**Background**

A regional sports authority runs an indoor drone-racing league for clubs and colleges. Pilots fly by the picture from an onboard camera, behind nets, through gates in sports halls. The authority buys identical craft by public tender, so that races turn on the pilot. It needs a tiny camera-flown racing quadcopter of the 65 mm class, about 200 a year. Crashes are daily, and craft are repaired beside the track.

**Goals**

- Full thrust of at least four times the flying weight.
- Two minutes of racing on one cell.
- A clear view ahead while the craft leans 30 to 50 degrees forward.
- A cell change by hand, without tools.
- Motors and camera replaceable without soldering.
- A middle price: crash spares must stay affordable, but agility comes before the lowest cost.

**Constraints**

- 65 mm between diagonally opposite rotor axes.
- Flying mass, with cell and propellers, of no more than 30 g.
- The league's stock propellers: 31 mm across, pushed onto a 1 mm shaft, about 1 g for four.
- The league's stock cell: one lithium polymer cell, 4.2 V, 300 mAh, section 11 x 6.5 mm, about 60 mm long, 8 g, with a BT2.0 plug.
- No more than 95 W drawn from the cell at full throttle.
- Any rotor must bear 20 N downwards without lasting damage, as when a propeller is pressed on with the craft held by its middle.
- The cell must stay in place at full thrust.
- Control at 2.4 GHz; analogue video at 5.8 GHz and 25 mW, to suit the league's goggles.
- All rotors stop when the control link is lost.
- Dry halls at 10 to 30 °C.

**Design reasoning**

**What the brief comes down to**

The propellers and cell take 9 g of the 30 g, which leaves 21 g for the craft. Four times 30 g is 1.18 N of thrust, or 0.29 N a rotor. The largest steady load on the frame is no flight load but the hand: 20 N on one motor, some fifty times its thrust.

**Keeping everything out of four 31 mm discs**

1. *Open propellers.* A 65 mm diagonal puts the rotor axes on a 46 mm square, so neighbouring tips pass 15 mm apart. Rings round the propellers would soften knocks, but they add mass and side area at the craft's edge. The nets already protect people, so the rings lose. The price is that the blade tips hit a gate first.

2. *Board and canopy mounts turned 45 degrees.* The electronics use a 25.5 mm square hole pattern. Set square to the craft, each mount would lie 14.5 mm from a rotor axis, inside the propeller's 15.5 mm radius, and a canopy leg could not rise there. Turned, the mounts lie 18 mm out on the centre lines and 23.5 mm from the nearest axes. The canopy rises between the discs and clears the tips by about 1.5 mm.

3. *Cell underneath, lengthwise.* This leaves the top free for the camera and antennas. The cell's top lies 6.1 mm below the plate's top face, and the holder's four screw bosses end 1.2 mm above it.

**Thrust from one cell**

4. *Direct drive by four 0702 outrunners, 30,000 rpm per volt.* A 31 mm disc needs 5.1 W of ideal power for 0.36 N. So small a propeller turns perhaps 40 to 50% of its shaft power into that, so the shaft must give 10 to 13 W. At 6 A the motor gives 6 x 0.32 = 1.9 mN·m, which at 60,400 rpm (6,325 rad/s) is 12 W. Its lasting torque is 1.2 mN·m. Hovering takes a sixth of full thrust, so about 0.3 mN·m. Two brass bushings at the ends of a 5.8 mm tube carry the 1 mm shaft.

**A frame that bears the thumb**

5. *One flat plate, 1.5 mm 7075-T6 aluminium, about 53 x 60 mm.* Two outer struts, 1.7 mm wide, carry each motor pad. With 20 N on the motor, each takes 10 N, about 17 mm from its narrow root: 170 N·mm / (1.7 x 1.5² / 6) = 270 MPa, against a yield of about 500. At 1 mm thick it would be 600 MPa and the arm would stay bent.

6. *Aluminium, not carbon laminate.* Laminate would save over 1 g of the plate's 3 g and would spring back from crashes that bend metal. It loses because our shop does not cut it, and because the press fits of decision 7, with about 1 mm of wall round them, could split its plies.

**One screw at each mount for the whole stack**

7. *Steel sleeves set the squeeze.* Four sleeves, 2.5 x 7.5 mm, are pressed through the plate. Each M2 x 9 screw comes tight on its sleeve and runs 1.5 mm into a brass insert in the battery holder below. Canopy, board and holder are held by the same four screws. The silicone dampers, 5.3 mm free, are held at 4.7 mm whatever the screw's torque, so the gyro's mounting is the same on every craft.

8. *Flight board: a four-pointed star in 1 mm FR4, eight layers.* It carries the flight processor, four speed controllers, receiver and video transmitter. Notches in its points snap into the dampers' waists. The motor sockets hang through the plate's side windows and are reached from below.

**Holding a cell without a tray**

9. *Moulded TPU holder with two folding loops.* The 10.4 x 6.5 mm openings stretch round the 11 x 6.5 mm cell. Loops moulded upright would need side cores in the tool. Moulded flat and folded down 90 degrees on 1 mm straps, they need only two plates. At full thrust the cell pulls 0.008 x 9.81 x 5.9 = 0.46 N. Each of four straps, 1.6 x 1 mm, takes 0.12 N about 3.5 mm from its tie: 0.42 / (1.6 x 1² / 6) = 1.6 MPa in bending, which is little for TPU.

**Seeing ahead at a lean**

10. *Camera fixed at 40 degrees up*, the middle of the brief's range. A pivot would let pilots set it, but adds parts that a crash can shift.

11. *Printed PA12 canopy.* A slit collar grips the 9.8 mm lens head, and two barbs catch behind it. Moulding would need slides for the tilted bore and windows, too much tool for 200 a year. Powder printing needs none.

**Leads**

Three 0.8 mm wires run from each motor through the plate's window and under a brace to a plug. Plugs and sockets add 0.44 g over soldered wires and buy the quick motor change. Two 1.6 mm leads run from the board over the rear mount to the BT2.0 plug. Three 0.65 mm leads serve the camera. The video whip snaps onto the board and rises through the canopy's rear window.

**Making**

- Frame plate: drilled, reamed and routed from sheet in one set-up; tumbled so that no edge cuts a lead; anodised black. Inside corners are 0.9 mm or more for the cutter.
- Battery holder: injection-moulded round its inserts, with 1 degree of draft on the outsides of loops and bosses.
- Canopy: laser-sintered feet down, dyed black.
- Flight board: etched, placed and reflowed.
- Bought: motors, camera, sockets and plugs, antenna, dampers, sleeves, inserts, screws.

**Assembly and service**

1. Press the sleeves through the plate until they stand out 0.5 mm below.
2. Screw on each motor from below with three M1.4 screws.
3. Solder the sockets, battery leads and receiver wire to the board; fit the whip and dampers; lower the board over the sleeves.
4. Push the camera into the collar from behind; set the canopy over the sleeves.
5. Push the holder onto the sleeves' lower ends; drive the four stack screws.
6. Plug in the motors and the camera.
7. Check for shorts to the plate, then motor order, direction and link-loss stop.

A motor comes off with one plug and three screws. For the camera, the canopy comes off first.

**Check against the brief**

| Target | Verdict |
|---|---|
| 65 mm diagonal | Met |
| 31 mm propellers on 1 mm shafts | Met; about 1.5 mm to the canopy |
| Flying mass 30 g | Not shown yet: 16 + 9 = 25 g leaves 5 g for the leads and the board's components, which are still to be weighed |
| Thrust four times weight | Met by estimate: 4 x 0.36 / 0.245 = 5.9, and 4.9 even at 30 g; thrust to be tested |
| Two minutes' racing | To be tested. Hovering at about 5.5 A gives 0.3 x 60 / 5.5 = 3.3 min; two minutes allows a 9 A average |
| 95 W | To be tested: 25 A stays within it only if the cell sags to 3.8 V; if it does not, the firmware must limit the throttle |
| View at 30 to 50 degrees | To be tested: the camera's axis is at most 10 degrees off level, but the collar's rim must stay out of the picture |
| 20 N on a rotor | Arms met by calculation, with the plate held at its mounts: 270 of 500 MPa; braces and motor to be tested |
| Cell held at full thrust | To be tested: the straps bear it by calculation, the loops' grip is unproven |
| Cell change without tools | No tool is needed; the push through two tight loops is to be tested |
| Motor and camera change without soldering | Met, if spares are stocked with leads and plugs fitted |
| 2.4 GHz control, 25 mW video | To be tested; the transmitter also has a 100 mW setting, which we must lock out in the firmware before delivery |
| Link-loss stop | To be tested; it rests on the firmware, which is not part of this design |
| Dry halls, 10 to 30 °C | To be tested: only propeller wash cools the board |
| Middle price | Not costed; the craft and its crash spares must be priced for 200 a year |

Weak spots that stay open:

- A hard crash bends an arm for good, so plates are a spare part.
- The motor and battery plugs carry more than their lasting ratings at full throttle. The motor plugs, rated about 1 A a contact, do so even at a 9 A racing average, with about 2 A each: they need a larger size, or their maker's rating for this duty. The battery plug is fixed by the brief, so its heating must be measured over a race.
- The motor drives have no fuse; the speed controllers must cut out a stalled motor, to be proved with a rotor held still.
- The radio chips' pin connections still need checking against their data sheets before boards are ordered.

design.py (build123d, millimetres) builds the pieces and their assembly, and ends with product, the parts list, where each made piece names the folder of its shop programs. Its other words: bodies: what moves as one, the first standing still; joins: how the copies of a body hold; joints: a tree, each at 0 in the pose drawn; lifted: off the floor for this move; cables: drawn only; order: each copy with the way it comes from, and how far; show: about six seconds of the product at work; limbs: a latch, tab or flap that bends as part of its piece; yearly: how many are made in a year; spec: the ratings, loads, sizes and flows of such a product; drives: what moves each axis; tools: tool points with their payload; balances: it walks, flies, swims or balances.

FILE: design.py
"""65 mm ductless FPV racing quadcopter, without its propellers and cell.

The craft's own frame: origin amid the rotors on top of the plate, nose toward -y.
"""
from math import cos, radians, sin, sqrt, tan

from build123d import *


# ---- Layout
WHEELBASE = 65
ARM = WHEELBASE / 2 / sqrt(2)
STACK_SQUARE = 25.5  # whoop board pattern, turned 45 degrees
STACK_R = STACK_SQUARE / sqrt(2)
STACK = [(0, -STACK_R), (STACK_R, 0), (0, STACK_R), (-STACK_R, 0)]
NOSE_DOWN = 10
# name, side in x, side in y, sense of rotation, angle of the bell, colour of the leads
ROTORS = [("front left", 1, -1, 1, 51, "black"), ("rear left", 1, 1, -1, 18, "red"),
          ("rear right", -1, 1, 1, 55, "red"), ("front right", -1, -1, -1, 53, "red")]

PLATE_T = 1.5
# a quarter of the plate's outline, and whole windows: x, y, corner radius
PLATE_EDGE = [(19.4, 0, 25), (24.1, 17.8, 1), (25.4, 19.3, 1.3), (24.6, 22.5, 4), (27.1, 25.3, 1.3), (25.8, 26.9, 1.3),
              (23.1, 27, 3), (20.9, 31, 0.4), (20.6, 26.3, 3), (19.1, 25.1, 1.3), (17.8, 24.1, 1), (0, 19.4, 25)]
MOTOR_WINDOW = [(18.6, 3.7, 1.6), (22.4, 17.9, 3), (21.8, 20.3, 2), (20.3, 21.8, 2), (17.9, 22.4, 3), (3.7, 18.6, 1.6)]
SIDE_WINDOW = [(6.3, -13.7, 0.9), (15.8, -4.4, 1), (15.8, 4.4, 1), (6.3, 13.7, 0.9)]
MIDDLE_WINDOW = (9.2, 31.6, 0.9)
MOTOR_HOLE = 1.6
CLIP_RELIEF = 2.6
SPIKE_HOLE_AT, SPIKE_ANGLE = 3.9, 105

# ---- Motor: 0702 outrunner, 9 slots and 12 poles; heights from its foot
MOTOR_PCD, MOTOR_THREAD, MOTOR_PITCH = 6.6, 1.4, 0.3  # 3 x M1.4 whoop motor mount
FLANGE_T, LOBE_R, FLANGE_WAIST = 1.1, 1.15, 2.1
NECK_D, TUBE_D, TUBE_TOP = 3.4, 2.6, 5.8
BUSH_D, BUSH_L, BUSH_PLAY = 2, 1.5, 0.03
TAB_T, TAB_W, TAB_REACH, TAB_RING = 0.5, 4.2, 5.3, 5
TEETH, STATOR_D, STATOR_H, STATOR_Z = 9, 7, 2, 3.6
TOOTH_W, SHOE_T, SLOT_MOUTH = 0.6, 0.3, 0.5
COIL_FROM, COIL_TO, COIL_BUILD = 1.9, 3.05, 0.35
BELL_D, BELL_FOOT, BELL_SEAM, BELL_TOP = 8.8, 2.9, 6.2, 8
RING_BORE = 8.2
POLES, AIR_GAP, MAGNET_H, MAGNET_ARC = 12, 0.12, 2.4, 25
CAP_T, CAP_BORE, CAP_HUB, CAP_SPIGOT, END_PLAY = 0.7, 7.8, 2.6, 0.3, 0.1
VENTS, VENT_D, VENT_PCD = 6, 2.1, 5.5
SHAFT_D, SHAFT_TOP, SHAFT_END = 1, 12.9, -0.8  # 1 mm propeller seat
COLLAR_D, COLLAR_H = 2, 0.6
WASHER_D, WASHER_T, CLIP_D, CLIP_T, GROOVE_D = 1.9, 0.15, 1.8, 0.2, 0.7
MOTOR_SCREW_L = 2.5

# ---- Flight board and its dampers
BOARD_T, BOARD_Z = 1, 2.4  # eight layers
BOARD_TOP = BOARD_Z + BOARD_T
BOARD_TIP = 19.2
# an eighth of the outline, from a tip to the waist: x, y, corner radius
BOARD_EDGE = [(BOARD_TIP, 2.3, 0.4), (15, 4.6, 4), (7.4, 7.4, 8)]
NOTCH_D, NOTCH_MOUTH = 3.5, 2.6
DAMPER_D, DAMPER_H = 4.6, 4.7
DAMPER_SQUEEZE = 0.3  # at each end, set by the stack sleeves
LEAD_HOLE = 1.8
LEAD_PADS = {"red": (-2.3, 6.2), "black": (-3.3, 9.7)}
RX_PAD, RX_HOLE = (0.5, 4.6), 0.7
SOCKET_AT, SOCKET_TURN = (11.6, 4.3), 25
SOCKET, PIN_OFFSET, PIN_D, PIN_HOLE = (5.5, 3.2, 4.2), 0.45, 0.35, 0.55  # Molex PicoBlade 53047-0310
PLUG, PLUG_OUT, PLUG_PITCH = (4.25, 2.2, 2.45), 1.5, 1.25  # Molex PicoBlade 51021-0300
PLUG_KEY = (2, 0.3)
PLUG_GRIP, LEAD_IN = 0.02, 0.2
CAMERA_SOCKET_AT, CAMERA_SOCKET, CAMERA_PITCH = (0, -12.6), (4.6, 2.7, 1.75), 0.8  # JST SM03B-SURS-TF
CAMERA_PLUG, CAMERA_PLUG_OUT = (3, 1.8, 0.8), 0.6
USB_AT, USB_TURN, USB_SOCKET = (6.4, -7.3), 45, (5.4, 2.7, 1.75)  # JST SM04B-SURS-TF
UFL_AT, UFL_D, UFL_BASE, UFL_H = (1.3, -8.2), 2, (2.6, 2.6, 0.35), 1.25  # U.FL
UFL_PLUG_H, UFL_TAIL = 2.1, 3.2

# ---- Stack: M2 x 9 button heads come tight on sleeves, which are pressed through the plate and end on inserts in the holder's bosses
SCREW_D, SCREW_L, SCREW_PITCH, HEAD_D, HEAD_H, KEY = 2, 9, 0.4, 3.7, 1.2, 1.3
SLEEVE_D, SLEEVE_BORE, SLEEVE_PRESS = 2.5, 2.1, 0.02
SLEEVE_PILOT = 0.5  # it stands out so far under the plate, and locates the holder
INSERT_D, INSERT_L = 3, 2  # M2 x 2, knurled
ENTRY = 0.3  # lead-in of the holes that take a sleeve

# ---- Canopy: heights from the underside of its feet
FOOT_D, FOOT_T, FOOT_HOLE = 4.6, 0.8, 2.8
CAMERA_TILT = 40
LENS_AT = (0, -10.6, 15.8)
LENS_D, LENS_GRIP = 9.8, 0.2
HOOD_D, HOOD_MOUTH, HOOD_FRONT, HOOD_BACK, HOOD_SEAT = 11.8, 10.2, 0.3, -6.2, -1.6
BARB, BARB_ARC = 0.3, 24  # a barb at each side snaps in behind the lens head
RAMP_IN, RAMP_OUT = 20, 30  # a thumb pushes the camera past them both ways
CAMERA_PLAY = 0.15  # in the pocket that keys the camera's mount
HOOD_NOTCH = [(4.2, 0.4, 0), (0, -3, 2.2), (-4.2, 0.4, 0)]  # up, along the lens, radius
HOOD_SLOT, HOOD_SLOT_FROM, HOOD_SLOT_TOP, HOOD_SLOT_CORNER = 4.8, -3.2, 5.95, 1.1  # through its top, under the strap's cross bar
HOOD_BLEND, HOOD_RIM, HOOD_RIM_DEPTH = 0.6, 0.3, -2.5
SLIT = 0.5
STRAP_EDGE = 0.3
# rows from the side feet round the knees and over the crest to the rear foot: y, z, half width, thickness, dip of the middle
STRAP = [(-0.4, 0.45, 19.9, 1.1, 0), (-2, 0.5, 19.1, 1, 0), (-4, 0.7, 17.4, 0.9, 0), (-6, 0.9, 15.7, 0.9, 0),
         (-8, 1.3, 14.1, 0.9, 0), (-9.8, 1.9, 12.5, 0.9, 0), (-11.2, 2.7, 11, 1, 0), (-12, 3.5, 10, 1, 0),
         (-12.3, 4.6, 9.4, 1.1, 0), (-12.2, 5.9, 8.9, 1.1, 0), (-11.8, 7.4, 8.5, 1.2, 0), (-11.3, 9, 8.2, 1.2, 0),
         (-10.2, 10.5, 7.7, 1.2, 0), (-8.7, 12, 7.3, 1.2, 0), (-7.1, 13.6, 6.9, 1.2, 0), (-5.4, 15.3, 6.4, 1.2, 0.2),
         (-3.4, 16.8, 5.9, 1.1, 0.6), (-1.2, 17.6, 5.4, 1.1, 0.9), (1, 17.6, 5, 1, 0.9), (3, 16.7, 4.8, 1, 0.8),
         (4.7, 14.8, 4.5, 1, 0.4), (6.3, 12.4, 4.2, 1, 0.1), (8, 9.7, 3.8, 1, 0), (9.7, 7, 3.3, 1, 0), (11.3, 4.4, 2.8, 1, 0),
         (12.8, 2.2, 2.4, 1, 0), (14.5, 0.9, 2.2, 1, 0), (16.6, 0.45, 1.9, 1.1, 0)]
# half the width of the opening between the side legs, row by row
LEG_GAP = [16.1, 15.2, 14.2, 13.1, 11.7, 10.1, 8.6, 7.6, 7, 6.4, 5.7, 4.7, 2.8]
FRONT_LEG = [(-11.6, 9.9, 1.5, 1.3, 0), (-11.5, 8.4, 1.5, 1.3, 0), (-11.6, 6.9, 1.5, 1.3, 0), (-12.1, 5.1, 1.5, 1.3, 0),
             (-13.2, 3.5, 1.5, 1.3, 0), (-14.6, 2.2, 1.5, 1.3, 0), (-15.8, 1, 1.5, 1.2, 0), (-17, 0.35, 1.5, 1, 0)]
# windows: the y and z of their origin, the slope of their plane, and half of their outline (x, along the slope, radius)
WINDOWS = [(0, 17.5, 0, [(3.3, -1.7, 1.3), (2.9, 3.2, 1.5)]),
           (8, 9.7, -58, [(2.7, -5, 1.6), (1.9, 1.5, 8), (0.7, 6.6, 0.6)])]

# ---- Camera: depths behind the face of the lens
LENS_HEAD_L, BEZEL_BORE, GLASS_D = 4.4, 8, 5.2
LENS_STOPS = [(0, -3), (0.7, -3), (0.7, -2.3), (1.3, -2.1), (1.3, -1.8), (2, -1.6), (2, -1.3)]
BARREL_D, MOUNT, MOUNT_FROM = 7.6, 8.4, 5.4
SENSOR_BOARD, SENSOR_AT = (11.6, 9.6, 0.7), 6.6

# ---- Battery holder: TPU 95A, whose two loops fold down and stretch round the cell; moulded, not printed
LOOP_IN, LOOP_WALL, LOOP_H, LOOP_AT = (10.4, 6.5), 1.2, 3, 26.6  # 1S stick cell, 11 x 6.5
LOOP_CORNER, STRAP_CORNER = 0.4, 0.9
LOOP_MOUTH, MOUTH_ANGLE = 0.5, 30  # both mouths lead the cell in
DRAFT = 1
RAIL_AT, RAIL_W, RAIL_T = 5.3, 1.6, 1
TIE_AT, FOLD_AT = 15.6, (19.9, -1.15)  # the rails bend between their ties and the loops, about this y and z
BOSS_D, BOSS_H, BOSS_EDGE = 4.6, 3.4, 0.8
BOSS_MOUTH = 2.4  # a lip over the insert, tight on the sleeve; under the insert the boss is closed
LOOP_END = LOOP_AT + LOOP_IN[1] / 2 + LOOP_WALL

# ---- Leads
MOTOR_WIRE, CAMERA_WIRE, POWER_WIRE, COAX, RX_WIRE, THREAD = 0.8, 0.65, 1.6, 0.85, 0.5, 0.35
POWER_PLUG, POWER_PITCH, POWER_WALL, POWER_KEY = (6.4, 7, 3.4), 2.6, 0.5, 0.9  # BT2.0
POWER_PLUG_AT, POWER_PLUG_TURN = (5.1, 18.5), 21

LEAD_GAP, THREE = 0.1, (-1, 0, 1)
CAMERA_PADS = (3.5, -3.6)
JACKET = {"red": "#d8222c plastic", "black": "#151517 plastic", "white": "#ececec plastic"}
# the ways of the leads; a motor's are given as for the quarter of +x and +y
REAR_WAY = [(16.7, 17.1, 0.6), (14, 15.3, -1.1), (11.2, 13.3, -3.1), (10.4, 10.6, -5.8), (11.3, 6.9, -6.5)]
MOTOR_WAYS = {"front left": [(16.4, 17.6, 0.5), (13.3, 16.1, -1.1), (10.7, 13.9, -2.7), (9.9, 10.9, -5.1), (11.2, 7, -6.5)],
              "front right": [(17.4, 16.8, 0.9), (16, 14.5, -0.8), (14.9, 12.4, -3.5), (13.9, 9.9, -6.5), (12.5, 6.5, -6.7)],
              "rear left": REAR_WAY, "rear right": REAR_WAY}
POWER_WAYS = {"red": [(-4.9, 8.2, 10.8), (-4.1, 12.6, 13.7), (-1.3, 18.1, 12.4), (-0.3, 22.7, 7.5), (-0.4, 27, 2), (0.5, 28.9, -4.7), (1.7, 26.8, -10.4)],
              "black": [(-3.9, 11, 9.3), (-1.7, 13.9, 13.5), (1.5, 18.1, 13.6), (3.9, 22.1, 9.8), (3.8, 25.4, 4), (3.1, 28.5, -2.7), (3.2, 27.4, -9.6)]}
CAMERA_WAY = [(6.9, -6.6, 11.2), (9.7, -7.3, 8.6), (9.6, -9.3, 6.1), (7, -11.5, 4.9), (4.6, -12.6, 4.4)]
WHIP_WAY = [(1.1, 0.7, 6.6), (0.6, 5, 10.8), (0.4, 7.5, 16.5), (0.7, 9.2, 22.7), (1.2, 9.8, 29.3)]
RX_WAY = [(-0.3, 4.7, 7.3), (-1.2, 5.2, 11), (-0.4, 5.9, 14.2), (1.7, 6.2, 15.9), (4.9, 4.7, 15.2), (6, 4.2, 15.7), (7.2, 3.8, 17),
          (7.7, 3.6, 19.5), (5.6, 4.2, 23)]
THREAD_WAY = [(1.7, 8.6, 26.4), (1.9, 8.2, 21.5), (1.9, 7.9, 18.6), (1.1, 6.7, 17.4), (-0.4, 6.9, 16.8), (-0.7, 8.1, 16.4), (0.3, 9.1, 16.6),
              (1.7, 8.9, 17.8), (2.3, 9.4, 21), (5, 11.3, 26.3)]

ON_FLOOR = (Align.CENTER, Align.CENTER, Align.MIN)
HANGING = (Align.CENTER, Align.CENTER, Align.MAX)


def rounded(corners):
    """A face through corners (x, y, radius)."""
    outline = Face(Wire.make_polygon([(x, y) for x, y, _ in corners]))
    for x, y, r in corners:
        if r:
            outline = outline.fillet_2d(r, [outline.vertices().sort_by_distance((x, y, 0))[0]])
    return outline if outline.normal_at().Z > 0 else -outline


def corners_of(sketch):
    """The vertices at which a sketch's outlines have a kink."""
    ends = [(edge @ t, edge % t) for edge in sketch.edges() for t in (0, 1)]
    meeting = [(v, [heading for at, heading in ends if (at - Vector(v)).length < 0.001]) for v in sketch.vertices()]
    return [v for v, (a, b) in meeting if a.cross(b).length > 0.01]


def both_sides(half):
    """Corners on the +x side, completed by their mirror images."""
    return half + [(-x, y, r) for x, y, r in reversed(half) if x]


def four_sides(quarter):
    """Corners from the +x axis to the +y axis, completed all round."""
    upper = both_sides(quarter)
    return upper + [(x, -y, r) for x, y, r in reversed(upper) if y]


def turned(outline):
    """A half section (r, z) to revolve about z."""
    return Face(Wire.make_polygon([(r, 0, z) for r, z in outline]))


def lozenge(half, t, dip, bulge):
    """A bar, dipped in its middle, whose ends bulge out to half its width or are hollow to it."""
    edges = []
    for s in (1, -1):
        x, y = s * (half - bulge), s * t / 2
        edges.append(Edge.make_three_point_arc((x, -y), (s * half, 0), (x, y)))
        edges.append(Edge.make_bezier(*[(x * k / 3, y + 3.2 * dip * (k == 0)) for k in range(3, -4, -1)]))
    return Face(Wire(edges))


def finer(rows):
    """Twice as many rows, on a smooth curve through the given ones."""
    ends = [[2 * a - b for a, b in zip(rows[i], rows[j])] for i, j in ((0, 1), (-1, -2))]
    padded, out = [ends[0], *rows, ends[1]], []
    for four in zip(padded, padded[1:], padded[2:], padded[3:]):
        out += [four[1], [(9 * (b + c) - a - d) / 16 for a, b, c, d in zip(*four)]]
    return out + [rows[-1]]


def along(rows, bulge):
    """Sections square to a path in the y-z plane."""
    rows = finer(finer(rows))
    path = [Vector(0, y, z) for y, z, *_ in rows]
    steps = [(b - a).normalized() for a, b in zip(path, path[1:])]
    ways = [a + b for a, b in zip(steps[:1] + steps, steps + steps[-1:])]
    return [Plane(at, x_dir=(1, 0, 0), z_dir=way) * lozenge(*row[2:], bulge) for at, way, row in zip(path, ways, rows)]


def polar(r, angle):
    return r * cos(radians(angle)), r * sin(radians(angle))


QUARTERS = [(sx, sy) for _, sx, sy, *_ in ROTORS]
MOTOR_CENTRES = [(sx * ARM, sy * ARM) for sx, sy in QUARTERS]
MOTOR_SCREWS = [(sx * (ARM + dx), sy * (ARM + dy)) for sx, sy in QUARTERS for dx, dy in (polar(MOTOR_PCD / 2, 45 + 120 * k) for k in range(3))]
SPIKE_HOLES = [(sx * (ARM + dx), sy * (ARM + dy)) for sx, sy in QUARTERS for dx, dy in [polar(SPIKE_HOLE_AT, SPIKE_ANGLE)]]
PLATE_HOLES = {MOTOR_HOLE: MOTOR_SCREWS + SPIKE_HOLES, CLIP_RELIEF: MOTOR_CENTRES}
PIN_ROW = Vector(SOCKET_AT) + polar(PIN_OFFSET, 90 - SOCKET_TURN)
MOTOR_PINS = [[(sx * (PIN_ROW.X + dx), sy * (PIN_ROW.Y + dy)) for dx, dy in (polar(k * PLUG_PITCH, -SOCKET_TURN) for k in THREE)]
              for sx, sy in QUARTERS]
SLEEVE_L = FOOT_T + DAMPER_H + PLATE_T + SLEEVE_PILOT
LENS_PLANE = Plane(LENS_AT, x_dir=(1, 0, 0), z_dir=(0, -cos(radians(CAMERA_TILT)), sin(radians(CAMERA_TILT))))


# ================================================================ made pieces
def make_frame_plate():
    with BuildPart() as plate:
        with BuildSketch():
            add(rounded(four_sides(PLATE_EDGE)))
            for sx, sy in QUARTERS:
                add(rounded([(sx * x, sy * y, r) for x, y, r in MOTOR_WINDOW]), mode=Mode.SUBTRACT)
            for sx in (1, -1):
                add(rounded([(sx * x, y, r) for x, y, r in SIDE_WINDOW]), mode=Mode.SUBTRACT)
            RectangleRounded(*MIDDLE_WINDOW, mode=Mode.SUBTRACT)
        extrude(amount=-PLATE_T)
        for d, places in PLATE_HOLES.items():
            with Locations(*places):
                Hole(d / 2)
        with Locations(*STACK):
            CounterSinkHole(SLEEVE_D / 2, SLEEVE_D / 2 + ENTRY, counter_sink_angle=90)  # reamed H7
    return plate.part


def make_battery_holder():
    """Its flat top is the parting face."""
    outside = [size + 2 * LOOP_WALL for size in LOOP_IN]
    loops, mouth = [(0, LOOP_AT), (0, -LOOP_AT)], LOOP_MOUTH / tan(radians(MOUTH_ANGLE))
    with BuildPart() as holder:
        with BuildSketch() as thick:
            with Locations(*loops):
                RectangleRounded(*outside, LOOP_WALL + 0.2)
        extrude(amount=-LOOP_H, taper=DRAFT)
        with BuildSketch() as bosses:
            with Locations(*STACK):
                Circle(BOSS_D / 2)
        extrude(amount=-BOSS_H, taper=DRAFT)
        fillet(holder.edges().group_by(Axis.Z)[0], BOSS_EDGE)
        with BuildSketch() as straps:
            add([thick.sketch, bosses.sketch])
            with Locations((RAIL_AT, 0), (-RAIL_AT, 0)):
                Rectangle(RAIL_W, 2 * LOOP_AT)
            Rectangle(2 * STACK_R, RAIL_W)
            for sx, sy in QUARTERS:
                add(rounded([(sx * x, sy * (y + k * RAIL_W / 2), 0) for x, y, k in
                             ((0, STACK_R, 1), (RAIL_AT, TIE_AT, 1), (RAIL_AT, TIE_AT, -1), (0, STACK_R, -1))]))
            fillet(corners_of(straps), STRAP_CORNER)
        extrude(amount=-RAIL_T)

        # the loops' openings, flared at both mouths
        for x, y in loops:
            for z, flare in ((0, LOOP_MOUTH), (-mouth, 0), (mouth - LOOP_H, 0), (-LOOP_H, LOOP_MOUTH)):
                with BuildSketch(Plane.XY.offset(z)):
                    with Locations((x, y)):
                        RectangleRounded(LOOP_IN[0] + 2 * flare, LOOP_IN[1] + 2 * flare, LOOP_CORNER + flare)
            loft(ruled=True, mode=Mode.SUBTRACT)

        with Locations(*STACK):
            CounterSinkHole(BOSS_MOUTH / 2, BOSS_MOUTH / 2 + ENTRY, SLEEVE_PILOT, counter_sink_angle=90)
        with Locations(*[(x, y, -SLEEVE_PILOT) for x, y in STACK]):
            Cylinder(INSERT_D / 2, INSERT_L, align=HANGING, mode=Mode.SUBTRACT)
    return holder.part


def hood_edges(canopy, depth):
    """The edges on the hood's outside that lie wholly ahead of a depth."""
    spots = lambda edge: [LENS_PLANE.to_local_coords(edge @ t) for t in (0, 0.3, 0.5, 1)]
    return [e for e in canopy.edges() if all(abs(Vector(p.X, p.Y).length - HOOD_D / 2) < 0.01 and p.Z > depth for p in spots(e))]


def make_canopy():
    with BuildPart() as slot:
        with BuildSketch(Plane.XZ):
            with Locations((0, HOOD_SLOT_FROM)):
                RectangleRounded(HOOD_SLOT, -HOOD_BACK, HOOD_SLOT_CORNER, align=(Align.CENTER, Align.MAX))
        extrude(amount=-HOOD_D)
        with BuildSketch():
            RectangleRounded(HOOD_SLOT, 2 * HOOD_SLOT_TOP, HOOD_SLOT_CORNER)
        extrude(amount=-HOOD_D, mode=Mode.INTERSECT)
    with BuildPart() as canopy:
        loft(along(STRAP, STRAP_EDGE))
        gap = [(y, z, half, t + 0.5, dip) for (y, z, _, t, dip), half in zip(STRAP, LEG_GAP)]
        loft(along([(1, *gap[0][1:])] + gap, -2 * STRAP_EDGE), mode=Mode.SUBTRACT)

        # lens hood, blended into the strap, and cut back at both sides for the field of view
        with BuildSketch(LENS_PLANE.offset(HOOD_BACK)):
            with Locations(Rot(0, 0, -90)):
                Circle(HOOD_D / 2)
        extrude(amount=HOOD_FRONT - HOOD_BACK)
        fillet([e for e in hood_edges(canopy, HOOD_BACK + 0.1) if e.geom_type == GeomType.BSPLINE and e.length > HOOD_D], HOOD_BLEND)
        for y, z, slope, outline in WINDOWS:
            extrude(Pos(0, y, z) * Rot(slope, 0, 0) * rounded(both_sides(outline)), amount=3, both=True, mode=Mode.SUBTRACT)
        loft(along(FRONT_LEG, STRAP_EDGE))
        grip, mouth, sight = (LENS_D - LENS_GRIP) / 2, HOOD_MOUTH / 2, Axis(LENS_AT, LENS_PLANE.z_dir)
        bore = [(0, HOOD_BACK - 3), (mouth, HOOD_BACK - 3), (mouth, -MOUNT_FROM), (grip, -LENS_HEAD_L),
                (grip, HOOD_SEAT), (mouth, HOOD_SEAT + 0.6), (mouth, 1), (0, 1)]
        revolve(LENS_PLANE * turned(bore), sight, mode=Mode.SUBTRACT)
        crest, catch = LENS_D / 2 - BARB, -LENS_HEAD_L - BARB / tan(radians(RAMP_OUT))
        barb = turned([(crest + 2 * BARB, -2 * LENS_HEAD_L - catch), (crest, catch),
                       (crest + (catch - HOOD_BACK) * tan(radians(RAMP_IN)), HOOD_BACK), (crest + 2 * BARB, HOOD_BACK)])
        for side in (0, 180):
            revolve(LENS_PLANE * Rot(0, 0, side - BARB_ARC / 2) * barb, sight, BARB_ARC)
        with BuildSketch(LENS_PLANE.offset(CAMERA_PLAY - MOUNT_FROM)):
            RectangleRounded(MOUNT + 2 * CAMERA_PLAY, MOUNT + 2 * CAMERA_PLAY, 0.2)
        extrude(amount=-3, mode=Mode.SUBTRACT)
        add(slot.part.moved(LENS_PLANE.location), mode=Mode.SUBTRACT)
        across = Plane(LENS_AT, x_dir=LENS_PLANE.y_dir, z_dir=(1, 0, 0))
        extrude(across * rounded(HOOD_NOTCH), amount=HOOD_D, both=True, mode=Mode.SUBTRACT)
        fillet(hood_edges(canopy, HOOD_RIM_DEPTH), HOOD_RIM)

        with Locations(*STACK):
            Cylinder(FOOT_D / 2, FOOT_T, align=ON_FLOOR)
            Cylinder(FOOT_HOLE / 2, 4 * FOOT_T, mode=Mode.SUBTRACT)
            Cone(FOOT_HOLE / 2 + ENTRY, FOOT_HOLE / 2, ENTRY, align=ON_FLOOR, mode=Mode.SUBTRACT)
        with Locations(*[(x, y, FOOT_T) for x, y in STACK]):
            Cylinder(HEAD_D / 2 + 0.15, 3, align=ON_FLOOR, mode=Mode.SUBTRACT)

        # the slit runs out in the front foot's hole, and lets the hood and the front leg spring round the lens
        with BuildSketch(Plane.YZ):
            Polygon((-STACK_R, -1), (-7, -1), (-7, 13), (-STACK_R, 13), align=None)
        extrude(amount=SLIT / 2, both=True, mode=Mode.SUBTRACT)
        split(bisect_by=Plane.XY)
    return canopy.part


def make_flight_board():
    eighth = [(BOARD_TIP, 0, 0)] + BOARD_EDGE
    quarter = eighth + [(y, x, r) for x, y, r in reversed(eighth[:-1])]
    with BuildPart() as board:
        with BuildSketch():
            add(rounded([c for c in four_sides(quarter) if c[2]]))
            with PolarLocations(STACK_R, 4):
                Circle(NOTCH_D / 2, mode=Mode.SUBTRACT)
                Rectangle(NOTCH_D, NOTCH_MOUTH, align=(Align.MIN, Align.CENTER), mode=Mode.SUBTRACT)
        extrude(amount=BOARD_T)
        with Locations(*LEAD_PADS.values()):
            Hole(LEAD_HOLE / 2)
        with Locations(RX_PAD):
            Hole(RX_HOLE / 2)
        with Locations(*[pin for row in MOTOR_PINS for pin in row]):
            Hole(PIN_HOLE / 2)
    return board.part


# ================================================================ the motor, tab toward +x
def make_motor_base():
    with BuildPart() as base:
        with BuildSketch() as flange:
            Circle(FLANGE_WAIST)
            with PolarLocations(MOTOR_PCD / 4, 3, 60):
                SlotCenterToCenter(MOTOR_PCD / 2, 2 * LOBE_R)
            fillet([v for v in flange.vertices() if abs(Vector(v).length - FLANGE_WAIST) < 0.01 and abs(v.Y) > 0.1], 1.5)
        extrude(amount=FLANGE_T)
        Cylinder(NECK_D / 2, STATOR_Z, align=ON_FLOOR)
        Cylinder(TUBE_D / 2, TUBE_TOP, align=ON_FLOOR)
        Hole(BUSH_D / 2)
        with PolarLocations(MOTOR_PCD / 2, 3, 60):
            Hole(MOTOR_THREAD / 2)
    return base.part


def make_motor_bushing():
    with BuildPart() as bushing:
        Cylinder(BUSH_D / 2, BUSH_L, align=ON_FLOOR)
        Hole((SHAFT_D + BUSH_PLAY) / 2)
    return bushing.part


def make_motor_terminal_board():
    with BuildPart() as tab:
        with BuildSketch():
            Circle(TAB_RING / 2)
            with Locations((TAB_REACH - 1.2, 0)):
                RectangleRounded(2.4, TAB_W, 0.3)
            Rectangle(TAB_REACH - 1, TAB_W - 1.6, align=(Align.MIN, Align.CENTER))
            Circle(NECK_D / 2, mode=Mode.SUBTRACT)
        extrude(amount=TAB_T)
        with BuildSketch(Plane.XY.offset(TAB_T)):  # solder joints
            with Locations(*[(TAB_REACH - 0.9, k * PLUG_PITCH) for k in (-1, 0, 1)]):
                SlotOverall(1.5, 0.9)
        extrude(amount=0.45)
        fillet(tab.edges().group_by(Axis.Z)[-1], 0.35)
    return tab.part


def make_motor_stator():
    with BuildPart() as stator:
        with BuildSketch():
            Circle(STATOR_D / 2)
            Circle(STATOR_D / 2 - SHOE_T, mode=Mode.SUBTRACT)
            with PolarLocations(STATOR_D / 2, TEETH, 180 / TEETH):
                Rectangle(4 * SHOE_T, SLOT_MOUTH, mode=Mode.SUBTRACT)
            with PolarLocations(0, TEETH):
                Rectangle((STATOR_D - SHOE_T) / 2, TOOTH_W, align=(Align.MIN, Align.CENTER))
            Circle(NECK_D / 2)
            Circle(TUBE_D / 2, mode=Mode.SUBTRACT)
        extrude(amount=STATOR_H)
    return stator.part


def make_motor_winding():
    """Nine coils, their links under the stator, and three ends down to the terminal board."""
    drop = STATOR_Z - FLANGE_T - TAB_T
    with BuildPart() as winding:
        for k in range(TEETH):
            way = (*polar(1, 360 * k / TEETH), 0)
            with BuildSketch(Plane(Vector(way) * COIL_FROM + (0, 0, STATOR_H / 2), x_dir=(0, 0, 1), z_dir=way)):
                RectangleRounded(STATOR_H + 2 * COIL_BUILD + 0.3, TOOTH_W + 2 * COIL_BUILD, 0.55)
                Rectangle(STATOR_H, TOOTH_W, mode=Mode.SUBTRACT)
            extrude(amount=COIL_TO - COIL_FROM)
        revolve(turned([(2, -0.75), (2.45, -0.75), (2.45, -0.3), (2, -0.3)]), Axis.Z)
        with Locations(*[(*polar(2.22, a), -drop) for a in (-20, 0, 20)]):
            Cylinder(0.15, drop - 0.6, align=ON_FLOOR)
    return winding.part


def make_motor_ring():
    with BuildPart() as ring:
        Cylinder(BELL_D / 2, BELL_SEAM - BELL_FOOT, align=ON_FLOOR)
        chamfer(ring.edges().filter_by(GeomType.CIRCLE), 0.08)
        Hole(RING_BORE / 2)
    return ring.part


def make_motor_magnet():
    inner, outer = STATOR_D / 2 + AIR_GAP, RING_BORE / 2
    with BuildPart() as magnet:
        revolve(turned([(inner, 0), (outer, 0), (outer, MAGNET_H), (inner, MAGNET_H)]), Axis.Z, MAGNET_ARC)
    return magnet.part


def make_motor_cap():
    top, hub = BELL_TOP - BELL_SEAM, TUBE_TOP + END_PLAY - BELL_SEAM
    r, spigot, bore = BELL_D / 2, RING_BORE / 2, CAP_BORE / 2
    with BuildPart() as cap:
        revolve(turned([(SHAFT_D / 2, hub), (CAP_HUB / 2, hub), (CAP_HUB / 2, top - CAP_T), (bore, top - CAP_T), (bore, -CAP_SPIGOT),
                        (spigot, -CAP_SPIGOT), (spigot, 0), (r - 0.08, 0), (r, 0.08), (r, top), (SHAFT_D / 2, top)]), Axis.Z)
        fillet(cap.edges().group_by(Axis.Z)[-1].sort_by(SortBy.LENGTH)[-1], 0.3)
        with Locations((0, 0, top)):
            with PolarLocations(VENT_PCD / 2, VENTS):
                CounterSinkHole(VENT_D / 2, VENT_D / 2 + 0.1, CAP_T, counter_sink_angle=90)
    return cap.part


def make_motor_shaft():
    r, groove = SHAFT_D / 2, GROOVE_D / 2
    seat = BELL_TOP + COLLAR_H
    with BuildPart() as shaft:
        revolve(turned([(0, SHAFT_END), (r, SHAFT_END), (r, -WASHER_T - CLIP_T), (groove, -WASHER_T - CLIP_T), (groove, -WASHER_T),
                        (r, -WASHER_T), (r, BELL_TOP), (COLLAR_D / 2, BELL_TOP), (COLLAR_D / 2, seat - 0.15), (COLLAR_D / 2 - 0.15, seat),
                        (r, seat), (r, SHAFT_TOP - 0.2), (r - 0.15, SHAFT_TOP), (0, SHAFT_TOP)]), Axis.Z)
    return shaft.part


def make_motor_washer():
    with BuildPart() as washer:
        Cylinder(WASHER_D / 2, WASHER_T, align=HANGING)
        Hole((SHAFT_D + BUSH_PLAY) / 2)
    return washer.part


def make_motor_clip():
    with BuildPart() as clip:
        with BuildSketch():
            Circle(CLIP_D / 2)
            Circle(GROOVE_D / 2, mode=Mode.SUBTRACT)
            Rectangle(CLIP_D, GROOVE_D - 0.15, align=(Align.MIN, Align.CENTER), mode=Mode.SUBTRACT)
        extrude(amount=-CLIP_T)
    return clip.part


# ================================================================ other bought pieces
def make_motor_screw():
    with BuildPart() as screw:
        Cylinder(1.25, 0.6, align=ON_FLOOR)
        fillet(screw.edges().group_by(Axis.Z)[-1], 0.25)
        with Locations((0, 0, 0.6)):
            for turn in (0, 90):
                Box(1.4, 0.3, 0.8, rotation=(0, 0, turn), mode=Mode.SUBTRACT)
        Cylinder(MOTOR_THREAD / 2, MOTOR_SCREW_L, align=HANGING)
        chamfer(screw.edges().group_by(Axis.Z)[0], 0.15)
    return screw.part


def make_stack_screw():
    with BuildPart() as screw:
        with BuildSketch(Plane.XZ):
            with BuildLine():
                Polyline((0.95, HEAD_H), (0, HEAD_H), (0, -SCREW_L), (SCREW_D / 2 - 0.2, -SCREW_L), (SCREW_D / 2, 0.2 - SCREW_L),
                         (SCREW_D / 2, 0), (HEAD_D / 2, 0), (HEAD_D / 2, 0.3))
                RadiusArc((0.95, HEAD_H), (HEAD_D / 2, 0.3), 1.6)
            make_face()
        revolve(axis=Axis.Z)
        with BuildSketch(Plane.XY.offset(HEAD_H)):
            RegularPolygon(KEY / 2, 6, major_radius=False)
        extrude(amount=-0.9, mode=Mode.SUBTRACT)
    return screw.part


def make_stack_sleeve():
    with BuildPart() as sleeve:
        Cylinder((SLEEVE_D + SLEEVE_PRESS) / 2, SLEEVE_L, align=HANGING)
        chamfer(sleeve.edges().filter_by(GeomType.CIRCLE), 0.04)
        Hole(SLEEVE_BORE / 2)
    return sleeve.part


def make_holder_insert():
    with BuildPart() as insert:
        Cylinder(INSERT_D / 2, INSERT_L, align=HANGING)
        Hole(SCREW_D / 2)
    return insert.part


def make_damper():
    """At its free height."""
    r, waist, bore = DAMPER_D / 2, NOTCH_D / 2, SLEEVE_D / 2
    foot, head = -DAMPER_SQUEEZE, DAMPER_H + DAMPER_SQUEEZE
    with BuildPart() as damper:
        revolve(turned([(bore, foot + ENTRY), (bore + ENTRY, foot), (r, foot), (r, BOARD_Z), (waist, BOARD_Z), (waist, BOARD_TOP), (r, BOARD_TOP),
                        (r, head), (bore, head)]), Axis.Z)
        fillet([e for e in damper.edges().filter_by(GeomType.CIRCLE) if e.radius > r - 0.01], 0.25)
    return damper.part


def make_camera_lens():
    r = LENS_D / 2
    with BuildPart() as lens:
        revolve(turned([*LENS_STOPS, (GLASS_D / 2, -1.3), (GLASS_D / 2, -0.9), (GLASS_D / 2 + 0.4, -0.9), (GLASS_D / 2 + 0.4, -0.7),
                        (BEZEL_BORE / 2, -0.5), (BEZEL_BORE / 2, 0), (r - 0.15, 0), (r, -0.15), (r, -LENS_HEAD_L),
                        (BARREL_D / 2, -LENS_HEAD_L), (BARREL_D / 2, -MOUNT_FROM), (0, -MOUNT_FROM)]), Axis.Z)
        with BuildSketch(Plane.XY.offset(-MOUNT_FROM)):
            RectangleRounded(MOUNT, MOUNT, 0.6)
        extrude(amount=MOUNT_FROM - SENSOR_AT)
    return lens.part


def make_camera_glass():
    with BuildPart() as glass:
        with BuildSketch(Plane.XZ):
            with BuildLine():
                Polyline((0, -0.3), (0, -1.3), (GLASS_D / 2, -1.3), (GLASS_D / 2, -0.9))
                TangentArc((0, -0.3), (GLASS_D / 2, -0.9), tangent=(1, 0))
            make_face()
        revolve(axis=Axis.Z)
    return glass.part


def make_camera_board():
    with BuildPart() as board:
        with BuildSketch():
            RectangleRounded(*SENSOR_BOARD[:2], 0.5)
        extrude(amount=-SENSOR_BOARD[2])
        with Locations((0, 0, -SENSOR_BOARD[2])):
            with Locations((-1, 0.6)):
                Box(5, 5, 0.7, align=HANGING)  # image processor
            with Locations((4.3, 3)):
                Box(2, 2.5, 0.8, align=HANGING)  # oscillator
            with Locations((4.6, 0.7), (4.6, -0.7)):
                Box(1.6, 0.8, 0.8, align=HANGING)  # capacitors
    return board.part


def make_motor_socket():
    """Stands on z = 0, mouth up, its pins toward -y; the slot keys the plug."""
    wide, deep, high = SOCKET
    with BuildPart() as socket:
        Box(*SOCKET, align=ON_FLOOR)
        with Locations((0, 0, high)):
            Box(*PLUG, align=HANGING, mode=Mode.SUBTRACT)
            with GridLocations(wide, 0, 2, 1):
                Box(0.4, 1, high - 0.6, align=HANGING, mode=Mode.SUBTRACT)
            with Locations((0, PLUG[1] / 2)):
                Box(PLUG_KEY[0] + 0.1, 2 * PLUG_KEY[1] + 0.1, PLUG[2], align=HANGING, mode=Mode.SUBTRACT)
        with Locations((0, -deep / 2, high / 2)):  # the catches' windows and two grooves in its outer face
            with GridLocations(wide - 1.1, 0, 2, 1):
                Box(0.45, 0.6, high / 2, mode=Mode.SUBTRACT)
            with GridLocations(PLUG_KEY[0] + 0.6, 0, 2, 1):
                Box(0.15, 0.2, high, mode=Mode.SUBTRACT)
        with Locations(*[(k * PLUG_PITCH, -PIN_OFFSET, -BOARD_T - 0.1) for k in THREE]):
            Cylinder(PIN_D / 2, BOARD_T + high - 0.4, align=ON_FLOOR)
    return socket.part


def make_motor_plug():
    with BuildPart() as plug:
        Box(PLUG[0] + PLUG_GRIP, *PLUG[1:], align=HANGING)
        chamfer(plug.edges().group_by(Axis.Z)[0], LEAD_IN)
        with Locations((0, PLUG[1] / 2)):
            Box(PLUG_KEY[0], 2 * PLUG_KEY[1], PLUG[2] - LEAD_IN, align=HANGING)
        Box(SOCKET[0] - 0.3, SOCKET[1] - 0.3, PLUG_OUT, align=ON_FLOOR)
        with Locations(*[(k * PLUG_PITCH, -PIN_OFFSET) for k in THREE]):
            Cylinder(PIN_D / 2, PLUG[2], align=HANGING, mode=Mode.SUBTRACT)
            with Locations((0, 0, PLUG_OUT)):
                Hole(MOTOR_WIRE / 2 + 0.05, 1)
    return plug.part


def side_socket(size, mouth):
    """A side-entry socket on z = 0, open toward -y."""
    with BuildPart() as socket:
        Box(*size, align=ON_FLOOR)
        fillet(socket.edges().filter_by(Axis.Y).group_by(Axis.Z)[-1], 0.3)
        with Locations((0, (mouth[1] - size[1]) / 2, size[2] / 2)):
            Box(*mouth, mode=Mode.SUBTRACT)
    return socket.part


def make_camera_socket():
    return side_socket(CAMERA_SOCKET, CAMERA_PLUG)


def make_usb_socket():
    return side_socket(USB_SOCKET, (CAMERA_PLUG[0] + CAMERA_PITCH, *CAMERA_PLUG[1:]))


def make_camera_plug():
    with BuildPart() as plug:
        Box(CAMERA_PLUG[0] + PLUG_GRIP, *CAMERA_PLUG[1:], align=(Align.CENTER, Align.MIN, Align.CENTER))
        chamfer(plug.edges().group_by(Axis.Y)[-1], LEAD_IN)
        Box(CAMERA_PLUG[0] + 0.8, CAMERA_PLUG_OUT, CAMERA_PLUG[2], align=(Align.CENTER, Align.MAX, Align.CENTER))
    return plug.part


def make_antenna_socket():
    with BuildPart() as socket:
        Box(*UFL_BASE, align=ON_FLOOR)
        Cylinder(UFL_D / 2, UFL_H, align=ON_FLOOR)
    return socket.part


def make_antenna_plug():
    """Its crimp points toward +y."""
    with BuildPart() as plug:
        with Locations((0, 0, UFL_BASE[2])):
            Cylinder(UFL_D / 2 + 0.25, UFL_H - UFL_BASE[2], align=ON_FLOOR)
        with BuildSketch(Plane.XY.offset(UFL_H)):
            add(rounded(both_sides([(1.3, -1.3, 0.3), (1.3, 1.3, 0.3), (0.7, 1.7, 0), (0.7, UFL_TAIL, 0)])))
        extrude(amount=UFL_PLUG_H - UFL_H)
        Cylinder(UFL_D / 2, UFL_H, align=ON_FLOOR, mode=Mode.SUBTRACT)
        with Locations((0, 0.8, UFL_PLUG_H)):  # the lid's dimple
            Box(0.8, 0.8, 0.15, align=HANGING, mode=Mode.SUBTRACT)
    return plug.part


def make_battery_plug():
    """Lies on z = 0, mouth toward -y; the mouth's two filled upper corners let the cell's plug in one way up only."""
    wide, long, high = POWER_PLUG
    with BuildPart() as plug:
        Box(*POWER_PLUG, align=ON_FLOOR)
        chamfer(plug.edges().filter_by(Axis.Y).group_by(Axis.Z)[-1], POWER_KEY)
        with BuildSketch(Plane.XZ.offset(long / 2)) as mouth:
            with Locations((0, high / 2)):
                Rectangle(wide - 2 * POWER_WALL, high - 2 * POWER_WALL)
                chamfer(mouth.vertices().group_by(Axis.Y)[-1], POWER_KEY)
                with GridLocations(POWER_PITCH, 0, 2, 1):
                    Circle(0.5, mode=Mode.SUBTRACT)
        extrude(amount=-long / 2, mode=Mode.SUBTRACT)
    return plug.part


# ================================================================ places
TOE = Vector(0, -LOOP_END, -PLATE_T - LOOP_H)
CRAFT = Pos(0, TOE.Y, 0) * Rot(NOSE_DOWN, 0, 0) * Pos(-TOE)
MOTORS = [CRAFT * Pos(sx * ARM, sy * ARM) * Rot(0, 0, 180 + sy * (90 - 45 * sx)) for sx, sy in QUARTERS]
BELLS = [CRAFT * Pos(sx * ARM, sy * ARM) * Rot(0, 0, angle) for _, sx, sy, _, angle, _ in ROTORS]
SOCKETS = [CRAFT * Pos(sx * SOCKET_AT[0], sy * SOCKET_AT[1], BOARD_Z) * Rot(0, 0, -sx * sy * SOCKET_TURN + 90 * (1 - sy)) * Rot(180, 0, 0) for sx, sy in QUARTERS]
CANOPY = CRAFT * Pos(0, 0, DAMPER_H)
CAMERA = CANOPY * LENS_PLANE.location
CAMERA_PORT = CRAFT * Pos(*CAMERA_SOCKET_AT, BOARD_TOP) * Rot(0, 0, 90)
CAMERA_MOUTH = CAMERA_PORT * Pos(0, -CAMERA_SOCKET[1] / 2, CAMERA_SOCKET[2] / 2)
ANTENNA_PORT = CRAFT * Pos(*UFL_AT, BOARD_TOP)
USB_PORT = CRAFT * Pos(*USB_AT, BOARD_Z) * Rot(0, 0, USB_TURN) * Rot(0, 180, 0)
POWER_PORT = Pos(*POWER_PLUG_AT, 0) * Rot(0, 0, POWER_PLUG_TURN)


def spot(place, *point):
    return (place * Pos(*point)).position


def way(place, *direction):
    return (spot(place, *direction) - place.position).normalized()


def headings(points, first=None, last=None):
    """The ways of a smooth line through points, with those in which it leaves and arrives."""
    steps = [(b - a).normalized() for a, b in zip(points, points[1:])]
    return [first or steps[0], *[(a + b).normalized() for a, b in zip(steps, steps[1:])], last or steps[-1]]


def lead(d, finish, points, first=None, last=None):
    return {"d": d, "finish": finish, "through": [["airframe", p, w] for p, w in zip(points, headings(points, first, last))]}


def ribbon(d, colours, starts, points, ends, first, last):
    """Three leads side by side, from one row of terminals to another."""
    ways = headings([starts[1], *points, ends[1]])[1:-1]
    rows = [(starts[2] - starts[1]) * (len(points) - n) + (ends[2] - ends[1]) * (n + 1) for n in range(len(points))]
    sides = [(row - w * row.dot(w)).normalized() * (d + LEAD_GAP) for row, w in zip(rows, ways)]
    for k, colour, start, end in zip(THREE, colours, starts, ends):
        yield lead(d, JACKET[colour], [start, *[p + side * k for p, side in zip(points, sides)], end], first, last)


def on_craft(points):
    return [spot(CRAFT, p) for p in points]


def motor_leads():
    for (name, sx, sy, _, _, colour), motor, port in zip(ROTORS, MOTORS, SOCKETS):
        joints = [spot(motor, TAB_REACH - 0.2, k * PLUG_PITCH, FLANGE_T + TAB_T + 0.2) for k in THREE]
        crimps = sorted((spot(port, k * PLUG_PITCH, -PIN_OFFSET, SOCKET[2] + PLUG_OUT) for k in THREE), key=way(motor, 0, 1, 0).dot)
        points = on_craft((sx * x, sy * y, z) for x, y, z in MOTOR_WAYS[name])
        yield from ribbon(MOTOR_WIRE, [colour] * 3, joints, points, crimps, way(motor, 1, 0, -0.2), UP)


def camera_leads():
    pads = [spot(CAMERA, CAMERA_PADS[0], CAMERA_PADS[1] - k * CAMERA_PITCH, -SENSOR_AT - SENSOR_BOARD[2] - 0.2) for k in THREE]
    crimps = [spot(CAMERA_MOUTH, k * CAMERA_PITCH, -CAMERA_PLUG_OUT, 0) for k in THREE]
    yield from ribbon(CAMERA_WIRE, ["red", "black", "white"], pads, on_craft(CAMERA_WAY), crimps, way(CAMERA, 1, 0, -0.5), way(CAMERA_MOUTH, 0, 1, 0))


def power_leads():
    for side, colour in ((-1, "red"), (1, "black")):
        pin = spot(POWER_PORT, side * POWER_PITCH / 2, POWER_PLUG[1] / 2, POWER_PLUG[2] / 2)
        yield lead(POWER_WIRE, JACKET[colour], [*on_craft([(*LEAD_PADS[colour], BOARD_TOP), *POWER_WAYS[colour]]), pin], UP, way(POWER_PORT, 0, -1, 0))


def antennas():
    """The video whip, the receiver's quarter-wave wire, and the thread knotted round the whip."""
    crimp = spot(ANTENNA_PORT, 0, UFL_TAIL, (UFL_H + UFL_PLUG_H) / 2)
    yield lead(COAX, JACKET["black"], [crimp, *on_craft(WHIP_WAY)], way(ANTENNA_PORT, 0, 1, 0))
    yield lead(RX_WIRE, "tin", on_craft([(*RX_PAD, BOARD_TOP), *RX_WAY]), UP)
    yield lead(THREAD, "white plastic", on_craft(THREAD_WAY))

UP = way(CRAFT, 0, 0, 1)

if __name__ == "__main__":
    base, bushing, terminal = make_motor_base(), make_motor_bushing(), make_motor_terminal_board()
    stator, winding, ring, magnet = make_motor_stator(), make_motor_winding(), make_motor_ring(), make_motor_magnet()
    cap, shaft, washer, clip = make_motor_cap(), make_motor_shaft(), make_motor_washer(), make_motor_clip()
    motor_screw, stack_screw, damper = make_motor_screw(), make_stack_screw(), make_damper()
    sleeve, insert, socket, plug = make_stack_sleeve(), make_holder_insert(), make_motor_socket(), make_motor_plug()
    magnet_z = STATOR_Z + (STATOR_H - MAGNET_H) / 2
    assembly = Compound(children=[
        CRAFT * make_frame_plate(),  # Frame plate-1
        CRAFT * Pos(0, 0, -PLATE_T) * make_battery_holder(),  # Battery holder-1
        CRAFT * Pos(0, 0, BOARD_Z) * make_flight_board(),  # Flight board-1
        CANOPY * make_canopy(),  # Canopy-1
        *[CRAFT * Pos(x, y) * damper for x, y in STACK],  # Damper
        *[CANOPY * Pos(x, y, FOOT_T) * stack_screw for x, y in STACK],  # Stack screw
        *[CANOPY * Pos(x, y, FOOT_T) * sleeve for x, y in STACK],  # Stack sleeve
        *[CRAFT * Pos(x, y, -PLATE_T - SLEEVE_PILOT) * insert for x, y in STACK],  # Holder insert
        *[m * base for m in MOTORS],  # Motor base
        *[m * Pos(0, 0, z) * bushing for m in MOTORS for z in (0, TUBE_TOP - BUSH_L)],  # Motor bushing
        *[m * Pos(0, 0, FLANGE_T) * terminal for m in MOTORS],  # Motor terminal board
        *[m * Pos(0, 0, STATOR_Z) * stator for m in MOTORS],  # Motor stator
        *[m * Pos(0, 0, STATOR_Z) * winding for m in MOTORS],  # Motor winding
        *[b * Pos(0, 0, BELL_FOOT) * ring for b in BELLS],  # Motor rotor ring
        *[b * Pos(0, 0, magnet_z) * Rot(0, 0, 360 * k / POLES) * magnet for b in BELLS for k in range(POLES)],  # Motor magnet
        *[b * Pos(0, 0, BELL_SEAM) * cap for b in BELLS],  # Motor bell cap
        *[b * shaft for b in BELLS],  # Motor shaft
        *[b * washer for b in BELLS],  # Motor washer
        *[b * Pos(0, 0, -WASHER_T) * clip for b in BELLS],  # Motor clip
        *[CRAFT * Pos(x, y, -PLATE_T) * Rot(180, 0, 0) * motor_screw for x, y in MOTOR_SCREWS],  # Motor screw
        *[s * socket for s in SOCKETS],  # Motor socket
        *[s * Pos(0, 0, SOCKET[2]) * plug for s in SOCKETS],  # Motor plug
        CAMERA * make_camera_lens(),  # Camera lens-1
        CAMERA * make_camera_glass(),  # Camera glass-1
        CAMERA * Pos(0, 0, -SENSOR_AT) * make_camera_board(),  # Camera board-1
        CAMERA_PORT * make_camera_socket(),  # Camera socket-1
        CAMERA_MOUTH * make_camera_plug(),  # Camera plug-1
        ANTENNA_PORT * make_antenna_socket(),  # Antenna socket-1
        ANTENNA_PORT * make_antenna_plug(),  # Antenna plug-1
        USB_PORT * make_usb_socket(),  # USB socket-1
        POWER_PORT * make_battery_plug(),  # Battery plug-1
    ])

STATOR_PARTS = {"Motor base": 1, "Motor bushing": 2, "Motor terminal board": 1, "Motor stator": 1, "Motor winding": 1}
ROTOR_PARTS = {"Motor bell cap": 1, "Motor rotor ring": 1, "Motor magnet": POLES, "Motor shaft": 1, "Motor washer": 1, "Motor clip": 1}


def copies(parts, motor):
    return [f"{name}-{motor * count + k + 1}" for name, count in parts.items() for k in range(count)]


def four(name):
    return [f"{name}-{k}" for k in (1, 2, 3, 4)]


MOTOR = "brushless outrunner motor 0702 30000KV 4.2 V 6 A"
CAMERA_UNIT = "analogue FPV camera 5 V 0.6 W"
product = {
    "name": "65 mm FPV quadcopter",
    "yearly": 200,
    "pieces": {
        "Frame plate": {"folder": "frame_plate", "material": "aluminium 7075-T6", "finish": "#2c2e32 anodised"},
        "Battery holder": {"folder": "battery_holder", "material": "TPU", "finish": "#1d1f23 plastic"},
        "Canopy": {"folder": "canopy", "material": "PA12", "finish": "#2a2c30 plastic"},
        "Flight board": {"folder": "flight_board", "material": "FR4", "finish": "black plastic"},
        "Damper": {"bought": "M2 flight controller damper grommet", "material": "silicone", "finish": "black rubber", "grams": 0.07},
        "Stack screw": {"bought": "button head socket screw M2x9, thread lock", "material": "steel", "finish": "steel", "grams": 0.25,
                        "threads": [{"male": True, "d": SCREW_D, "pitch": SCREW_PITCH, "from": [0, 0, 0], "to": [0, 0, -SCREW_L]}]},
        "Stack sleeve": {"bought": "spacer sleeve 2.5 x 2.1 x 7.5", "material": "stainless steel 304", "finish": "stainless steel", "grams": 0.09},
        "Holder insert": {"bought": "INSERT M2x2"},
        "Motor screw": {"bought": "pan head screw M1.4x2.5, thread lock", "material": "steel", "finish": "blackened steel", "grams": 0.05,
                        "threads": [{"male": True, "d": MOTOR_THREAD, "pitch": MOTOR_PITCH, "from": [0, 0, 0], "to": [0, 0, -MOTOR_SCREW_L]}]},
        "Motor base": {"bought": MOTOR, "material": "aluminium", "finish": "black paint", "grams": 0.12,
                       "threads": [{"male": False, "d": MOTOR_THREAD, "pitch": MOTOR_PITCH, "from": [x, y, 0], "to": [x, y, FLANGE_T]}
                                   for x, y in (polar(MOTOR_PCD / 2, a) for a in (60, 180, 300))]},
        "Motor bushing": {"bought": MOTOR, "material": "brass", "finish": "brass", "grams": 0.03},
        "Motor terminal board": {"bought": MOTOR, "material": "FR4", "finish": "#6f6852 plastic", "grams": 0.04},
        "Motor stator": {"bought": MOTOR, "material": "steel", "finish": "#2f3a34 paint", "grams": 0.28},
        "Motor winding": {"bought": MOTOR, "material": "copper", "finish": "copper", "grams": 0.22},
        "Motor rotor ring": {"bought": MOTOR, "material": "steel", "finish": "#1e1f22 paint", "grams": 0.2},
        "Motor magnet": {"bought": MOTOR, "material": "neodymium", "finish": "steel", "grams": 0.015},
        "Motor bell cap": {"bought": MOTOR, "material": "aluminium", "finish": "#1e2126 paint", "grams": 0.15},
        "Motor shaft": {"bought": MOTOR, "material": "stainless steel 420", "finish": "stainless steel", "grams": 0.1},
        "Motor washer": {"bought": MOTOR, "material": "steel", "finish": "steel", "grams": 0.003},
        "Motor clip": {"bought": MOTOR, "material": "spring steel", "finish": "steel", "grams": 0.003},
        "Motor socket": {"bought": "PicoBlade 1.25 mm 3-pin socket, upright", "material": "PA6", "finish": "white plastic", "grams": 0.06},
        "Motor plug": {"bought": "PicoBlade 1.25 mm 3-pin plug", "material": "PA6", "finish": "#cfdcf4 plastic", "grams": 0.05},
        "Camera lens": {"bought": CAMERA_UNIT, "material": "ABS", "finish": "#30353c plastic", "grams": 0.9},
        "Camera glass": {"bought": CAMERA_UNIT, "material": "glass", "finish": "clear", "grams": 0.05},
        "Camera board": {"bought": CAMERA_UNIT, "material": "FR4", "finish": "#4a4436 plastic", "grams": 0.4},
        "Camera socket": {"bought": "0.8 mm 3-pin socket, side entry", "material": "PA6", "finish": "#c9bca2 plastic", "grams": 0.03},
        "Camera plug": {"bought": "0.8 mm 3-pin plug", "material": "PA6", "finish": "#c9bca2 plastic", "grams": 0.02},
        "Antenna socket": {"bought": "U.FL socket", "material": "brass", "finish": "brass", "grams": 0.02},
        "Antenna plug": {"bought": "U.FL plug of a 5.8 GHz whip antenna", "material": "brass", "finish": "brass", "grams": 0.05},
        "USB socket": {"bought": "0.8 mm 4-pin socket, side entry", "material": "PA6", "finish": "#e4e8dc plastic", "grams": 0.03},
        "Battery plug": {"bought": "BT2.0 battery plug", "material": "PA6", "finish": "black plastic", "grams": 0.3},
    },
    "bodies": {"airframe": ["Frame plate-1"], **{f"{r[0]} rotor": copies(ROTOR_PARTS, k) for k, r in enumerate(ROTORS)}},
    "joints": [{"name": f"{r[0]} rotor", "type": "hinge", "on": "airframe", "moves": f"{r[0]} rotor", "at": spot(m, 0, 0, STATOR_Z), "axis": UP}
               for r, m in zip(ROTORS, MOTORS)],
    # direct drive: 6 A at 0.32 mN m per A, 60,400 rpm with a 31 mm propeller
    "drives": [{"joint": f"{r[0]} rotor", "by": [f"Motor stator-{k}", f"Motor rotor ring-{k}"], "rated": 0.0012, "peak": 0.0019, "speed": 60400 * 6}
               for k, r in enumerate(ROTORS, 1)],
    # folded in the hand, with the plug drawn out of the rear one; the cell, pushed through both, keeps them down
    "limbs": [{"name": f"{name} loop", "of": "Battery holder-1", "at": spot(CRAFT, 0, sy * FOLD_AT[0], FOLD_AT[1] - PLATE_T), "axis": [-sy, 0, 0],
               "box": [[-10, min(span), -LOOP_H - 1], [10, max(span), 1]], "range": [0, 90], "lifted": True}
              for name, sy in (("front", -1), ("rear", 1)) for span in [(sy * (STACK_R + BOSS_D / 2 + 0.1), sy * (LOOP_END + 1))]],
    "balances": True,
    "tools": [{"on": "Battery holder-1", "at": spot(CRAFT, 0, 0, -PLATE_T - RAIL_T), "payload_kg": 0.009}],  # a 300 mAh cell and four propellers
    "joins": [*[[socket, "Flight board-1", "solder"] for socket in four("Motor socket") + ["Camera socket-1", "Antenna socket-1", "USB socket-1"]],
              *[[plug, socket, "press"] for plug, socket in zip(four("Motor plug"), four("Motor socket"))],
              *[[sleeve, "Frame plate-1", "press"] for sleeve in four("Stack sleeve")],
              *[["Battery holder-1", insert, "overmould"] for insert in four("Holder insert")],
              ["Camera plug-1", "Camera socket-1", "press"],
              ["Antenna plug-1", "Antenna socket-1", "press"],  # it snaps into a groove of its socket
              ["Camera lens-1", "Canopy-1", "press"], ["Camera lens-1", "Canopy-1", "snap"]],
    # Rails
    #   VBAT  3.0 to 4.35 V, 5.5 A hovering and 25 A in bursts: the 1S cell, by the BT2.0 plug and the two 22 AWG leads to J1 and J2;
    #         feeds the bridges and their four processors, and behind the 2 A fuse F1 the video amplifier U8 (0.25 A) and U1
    #   +5V   0.5 A: step-up converter U1, or the USB socket J3 through D4; feeds the camera and U2
    #   +3V3  0.3 A: regulator U2; feeds the flight processor, the gyro and both radios
    # Drives and sensors, all on the flight board
    #   each motor, 6 A in bursts: speed controller U10 to U40 with six transistors, by socket J10 to J40 and three 30 AWG leads;
    #     the rotor's angle is read from the idle phase, and the low-side transistors brake it
    #   camera: socket J5 and three 32 AWG leads, through the on-screen display in U3 to the video transmitter U6,
    #     its amplifier U8 (25 or 100 mW) and the whip on J6
    #   gyro U4 and receiver U5 (wire antenna on J4): SPI to the flight processor U3, which also resets U5; SW1 binds it
    #   stop: U3 cuts all four drives when disarmed or when the link is lost; pulling the plug cuts the supply
    # Protection and heat
    #   the drives have no fuse, as on all craft of this class: a stalled one cuts out, D1 takes the braking spikes, the plug is keyed,
    #     and U3 reads the cell through R1 and R2, and shows its volts and a warning in the goggles; the cell is charged off the craft
    # at full throttle the plugs carry more than their lasting ratings, for seconds
    #   only the propellers' wash cools the board: by estimate it runs 20 K warm hovering and 60 K at full throttle
    "cables": [*motor_leads(), *camera_leads(), *power_leads(), *antennas()],
    "order": [
        {"put": ["Frame plate-1"]},
        {"put": four("Stack sleeve"), "from": UP, "travel": 6},  # pressed down to an anvil; they pilot the holder, the dampers and the canopy
        *[{"put": copies(STATOR_PARTS, k) + copies(ROTOR_PARTS, k), "from": UP, "travel": 10} for k in range(4)],
        {"put": [f"Motor screw-{k + 1}" for k in range(len(MOTOR_SCREWS))], "from": -UP, "travel": 6},
        {"group": "board", "steps": [
            {"put": ["Flight board-1"]},
            {"put": ["USB socket-1"], "from": -UP, "travel": 6},
            {"put": four("Motor socket"), "from": -UP, "travel": 6},
            {"put": ["Camera socket-1", "Antenna socket-1"], "from": UP, "travel": 6},
            {"put": ["Antenna plug-1"], "from": UP, "travel": 6},
            *[{"put": [damper], "from": way(CRAFT, x, y, 0), "travel": 6} for damper, (x, y) in zip(four("Damper"), STACK)]]},
        {"put": ["@board"], "from": UP, "travel": 20},
        {"group": "head", "steps": [
            {"put": ["Canopy-1"]},
            {"put": ["Camera lens-1", "Camera glass-1", "Camera board-1"], "path": [way(CAMERA, 0, 0, -1) * 7, (25, 0, 0)]}]},
        {"put": ["@head"], "from": UP, "travel": 25},
        {"group": "holder", "steps": [{"put": four("Holder insert")}, {"put": ["Battery holder-1"], "from": UP, "travel": 6}]},  # moulded round them
        {"put": ["@holder"], "from": -UP, "travel": 10},
        {"put": four("Stack screw"), "from": UP, "travel": 14},
        {"put": four("Motor plug"), "from": -UP, "travel": 10},
        {"put": ["Camera plug-1"], "from": way(CAMERA_MOUTH, 0, -1, 0), "travel": 6},
        {"put": ["Battery plug-1"], "from": [0, 1, 0], "travel": 20},  # it comes on the board's leads, and is laid through the rear loop last
    ],
    "show": [{"move": {f"{r[0]} rotor": r[3] * 360 * n for r, n in zip(ROTORS, turns)}, "seconds": 1.2, "steady": True}
             for turns in [(1, 1, 1, 1), (4, 4, 4, 4), (8, 8, 6, 6), (10, 12, 10, 8), (14, 14, 14, 10)]],
    "spec": {"grams": 16, "volts": 4.2, "watts": 95,
             # full thrust, the cell at the six g that it gives, and a propeller pressed on with the craft held by its middle
             "loads": [*[{"on": base, "newtons": 0.36, "way": UP} for base in four("Motor base")], {"on": "Battery holder-1", "newtons": 0.5, "way": -UP},
                       {"on": "Motor base-1", "newtons": 20, "way": -UP}]},
}
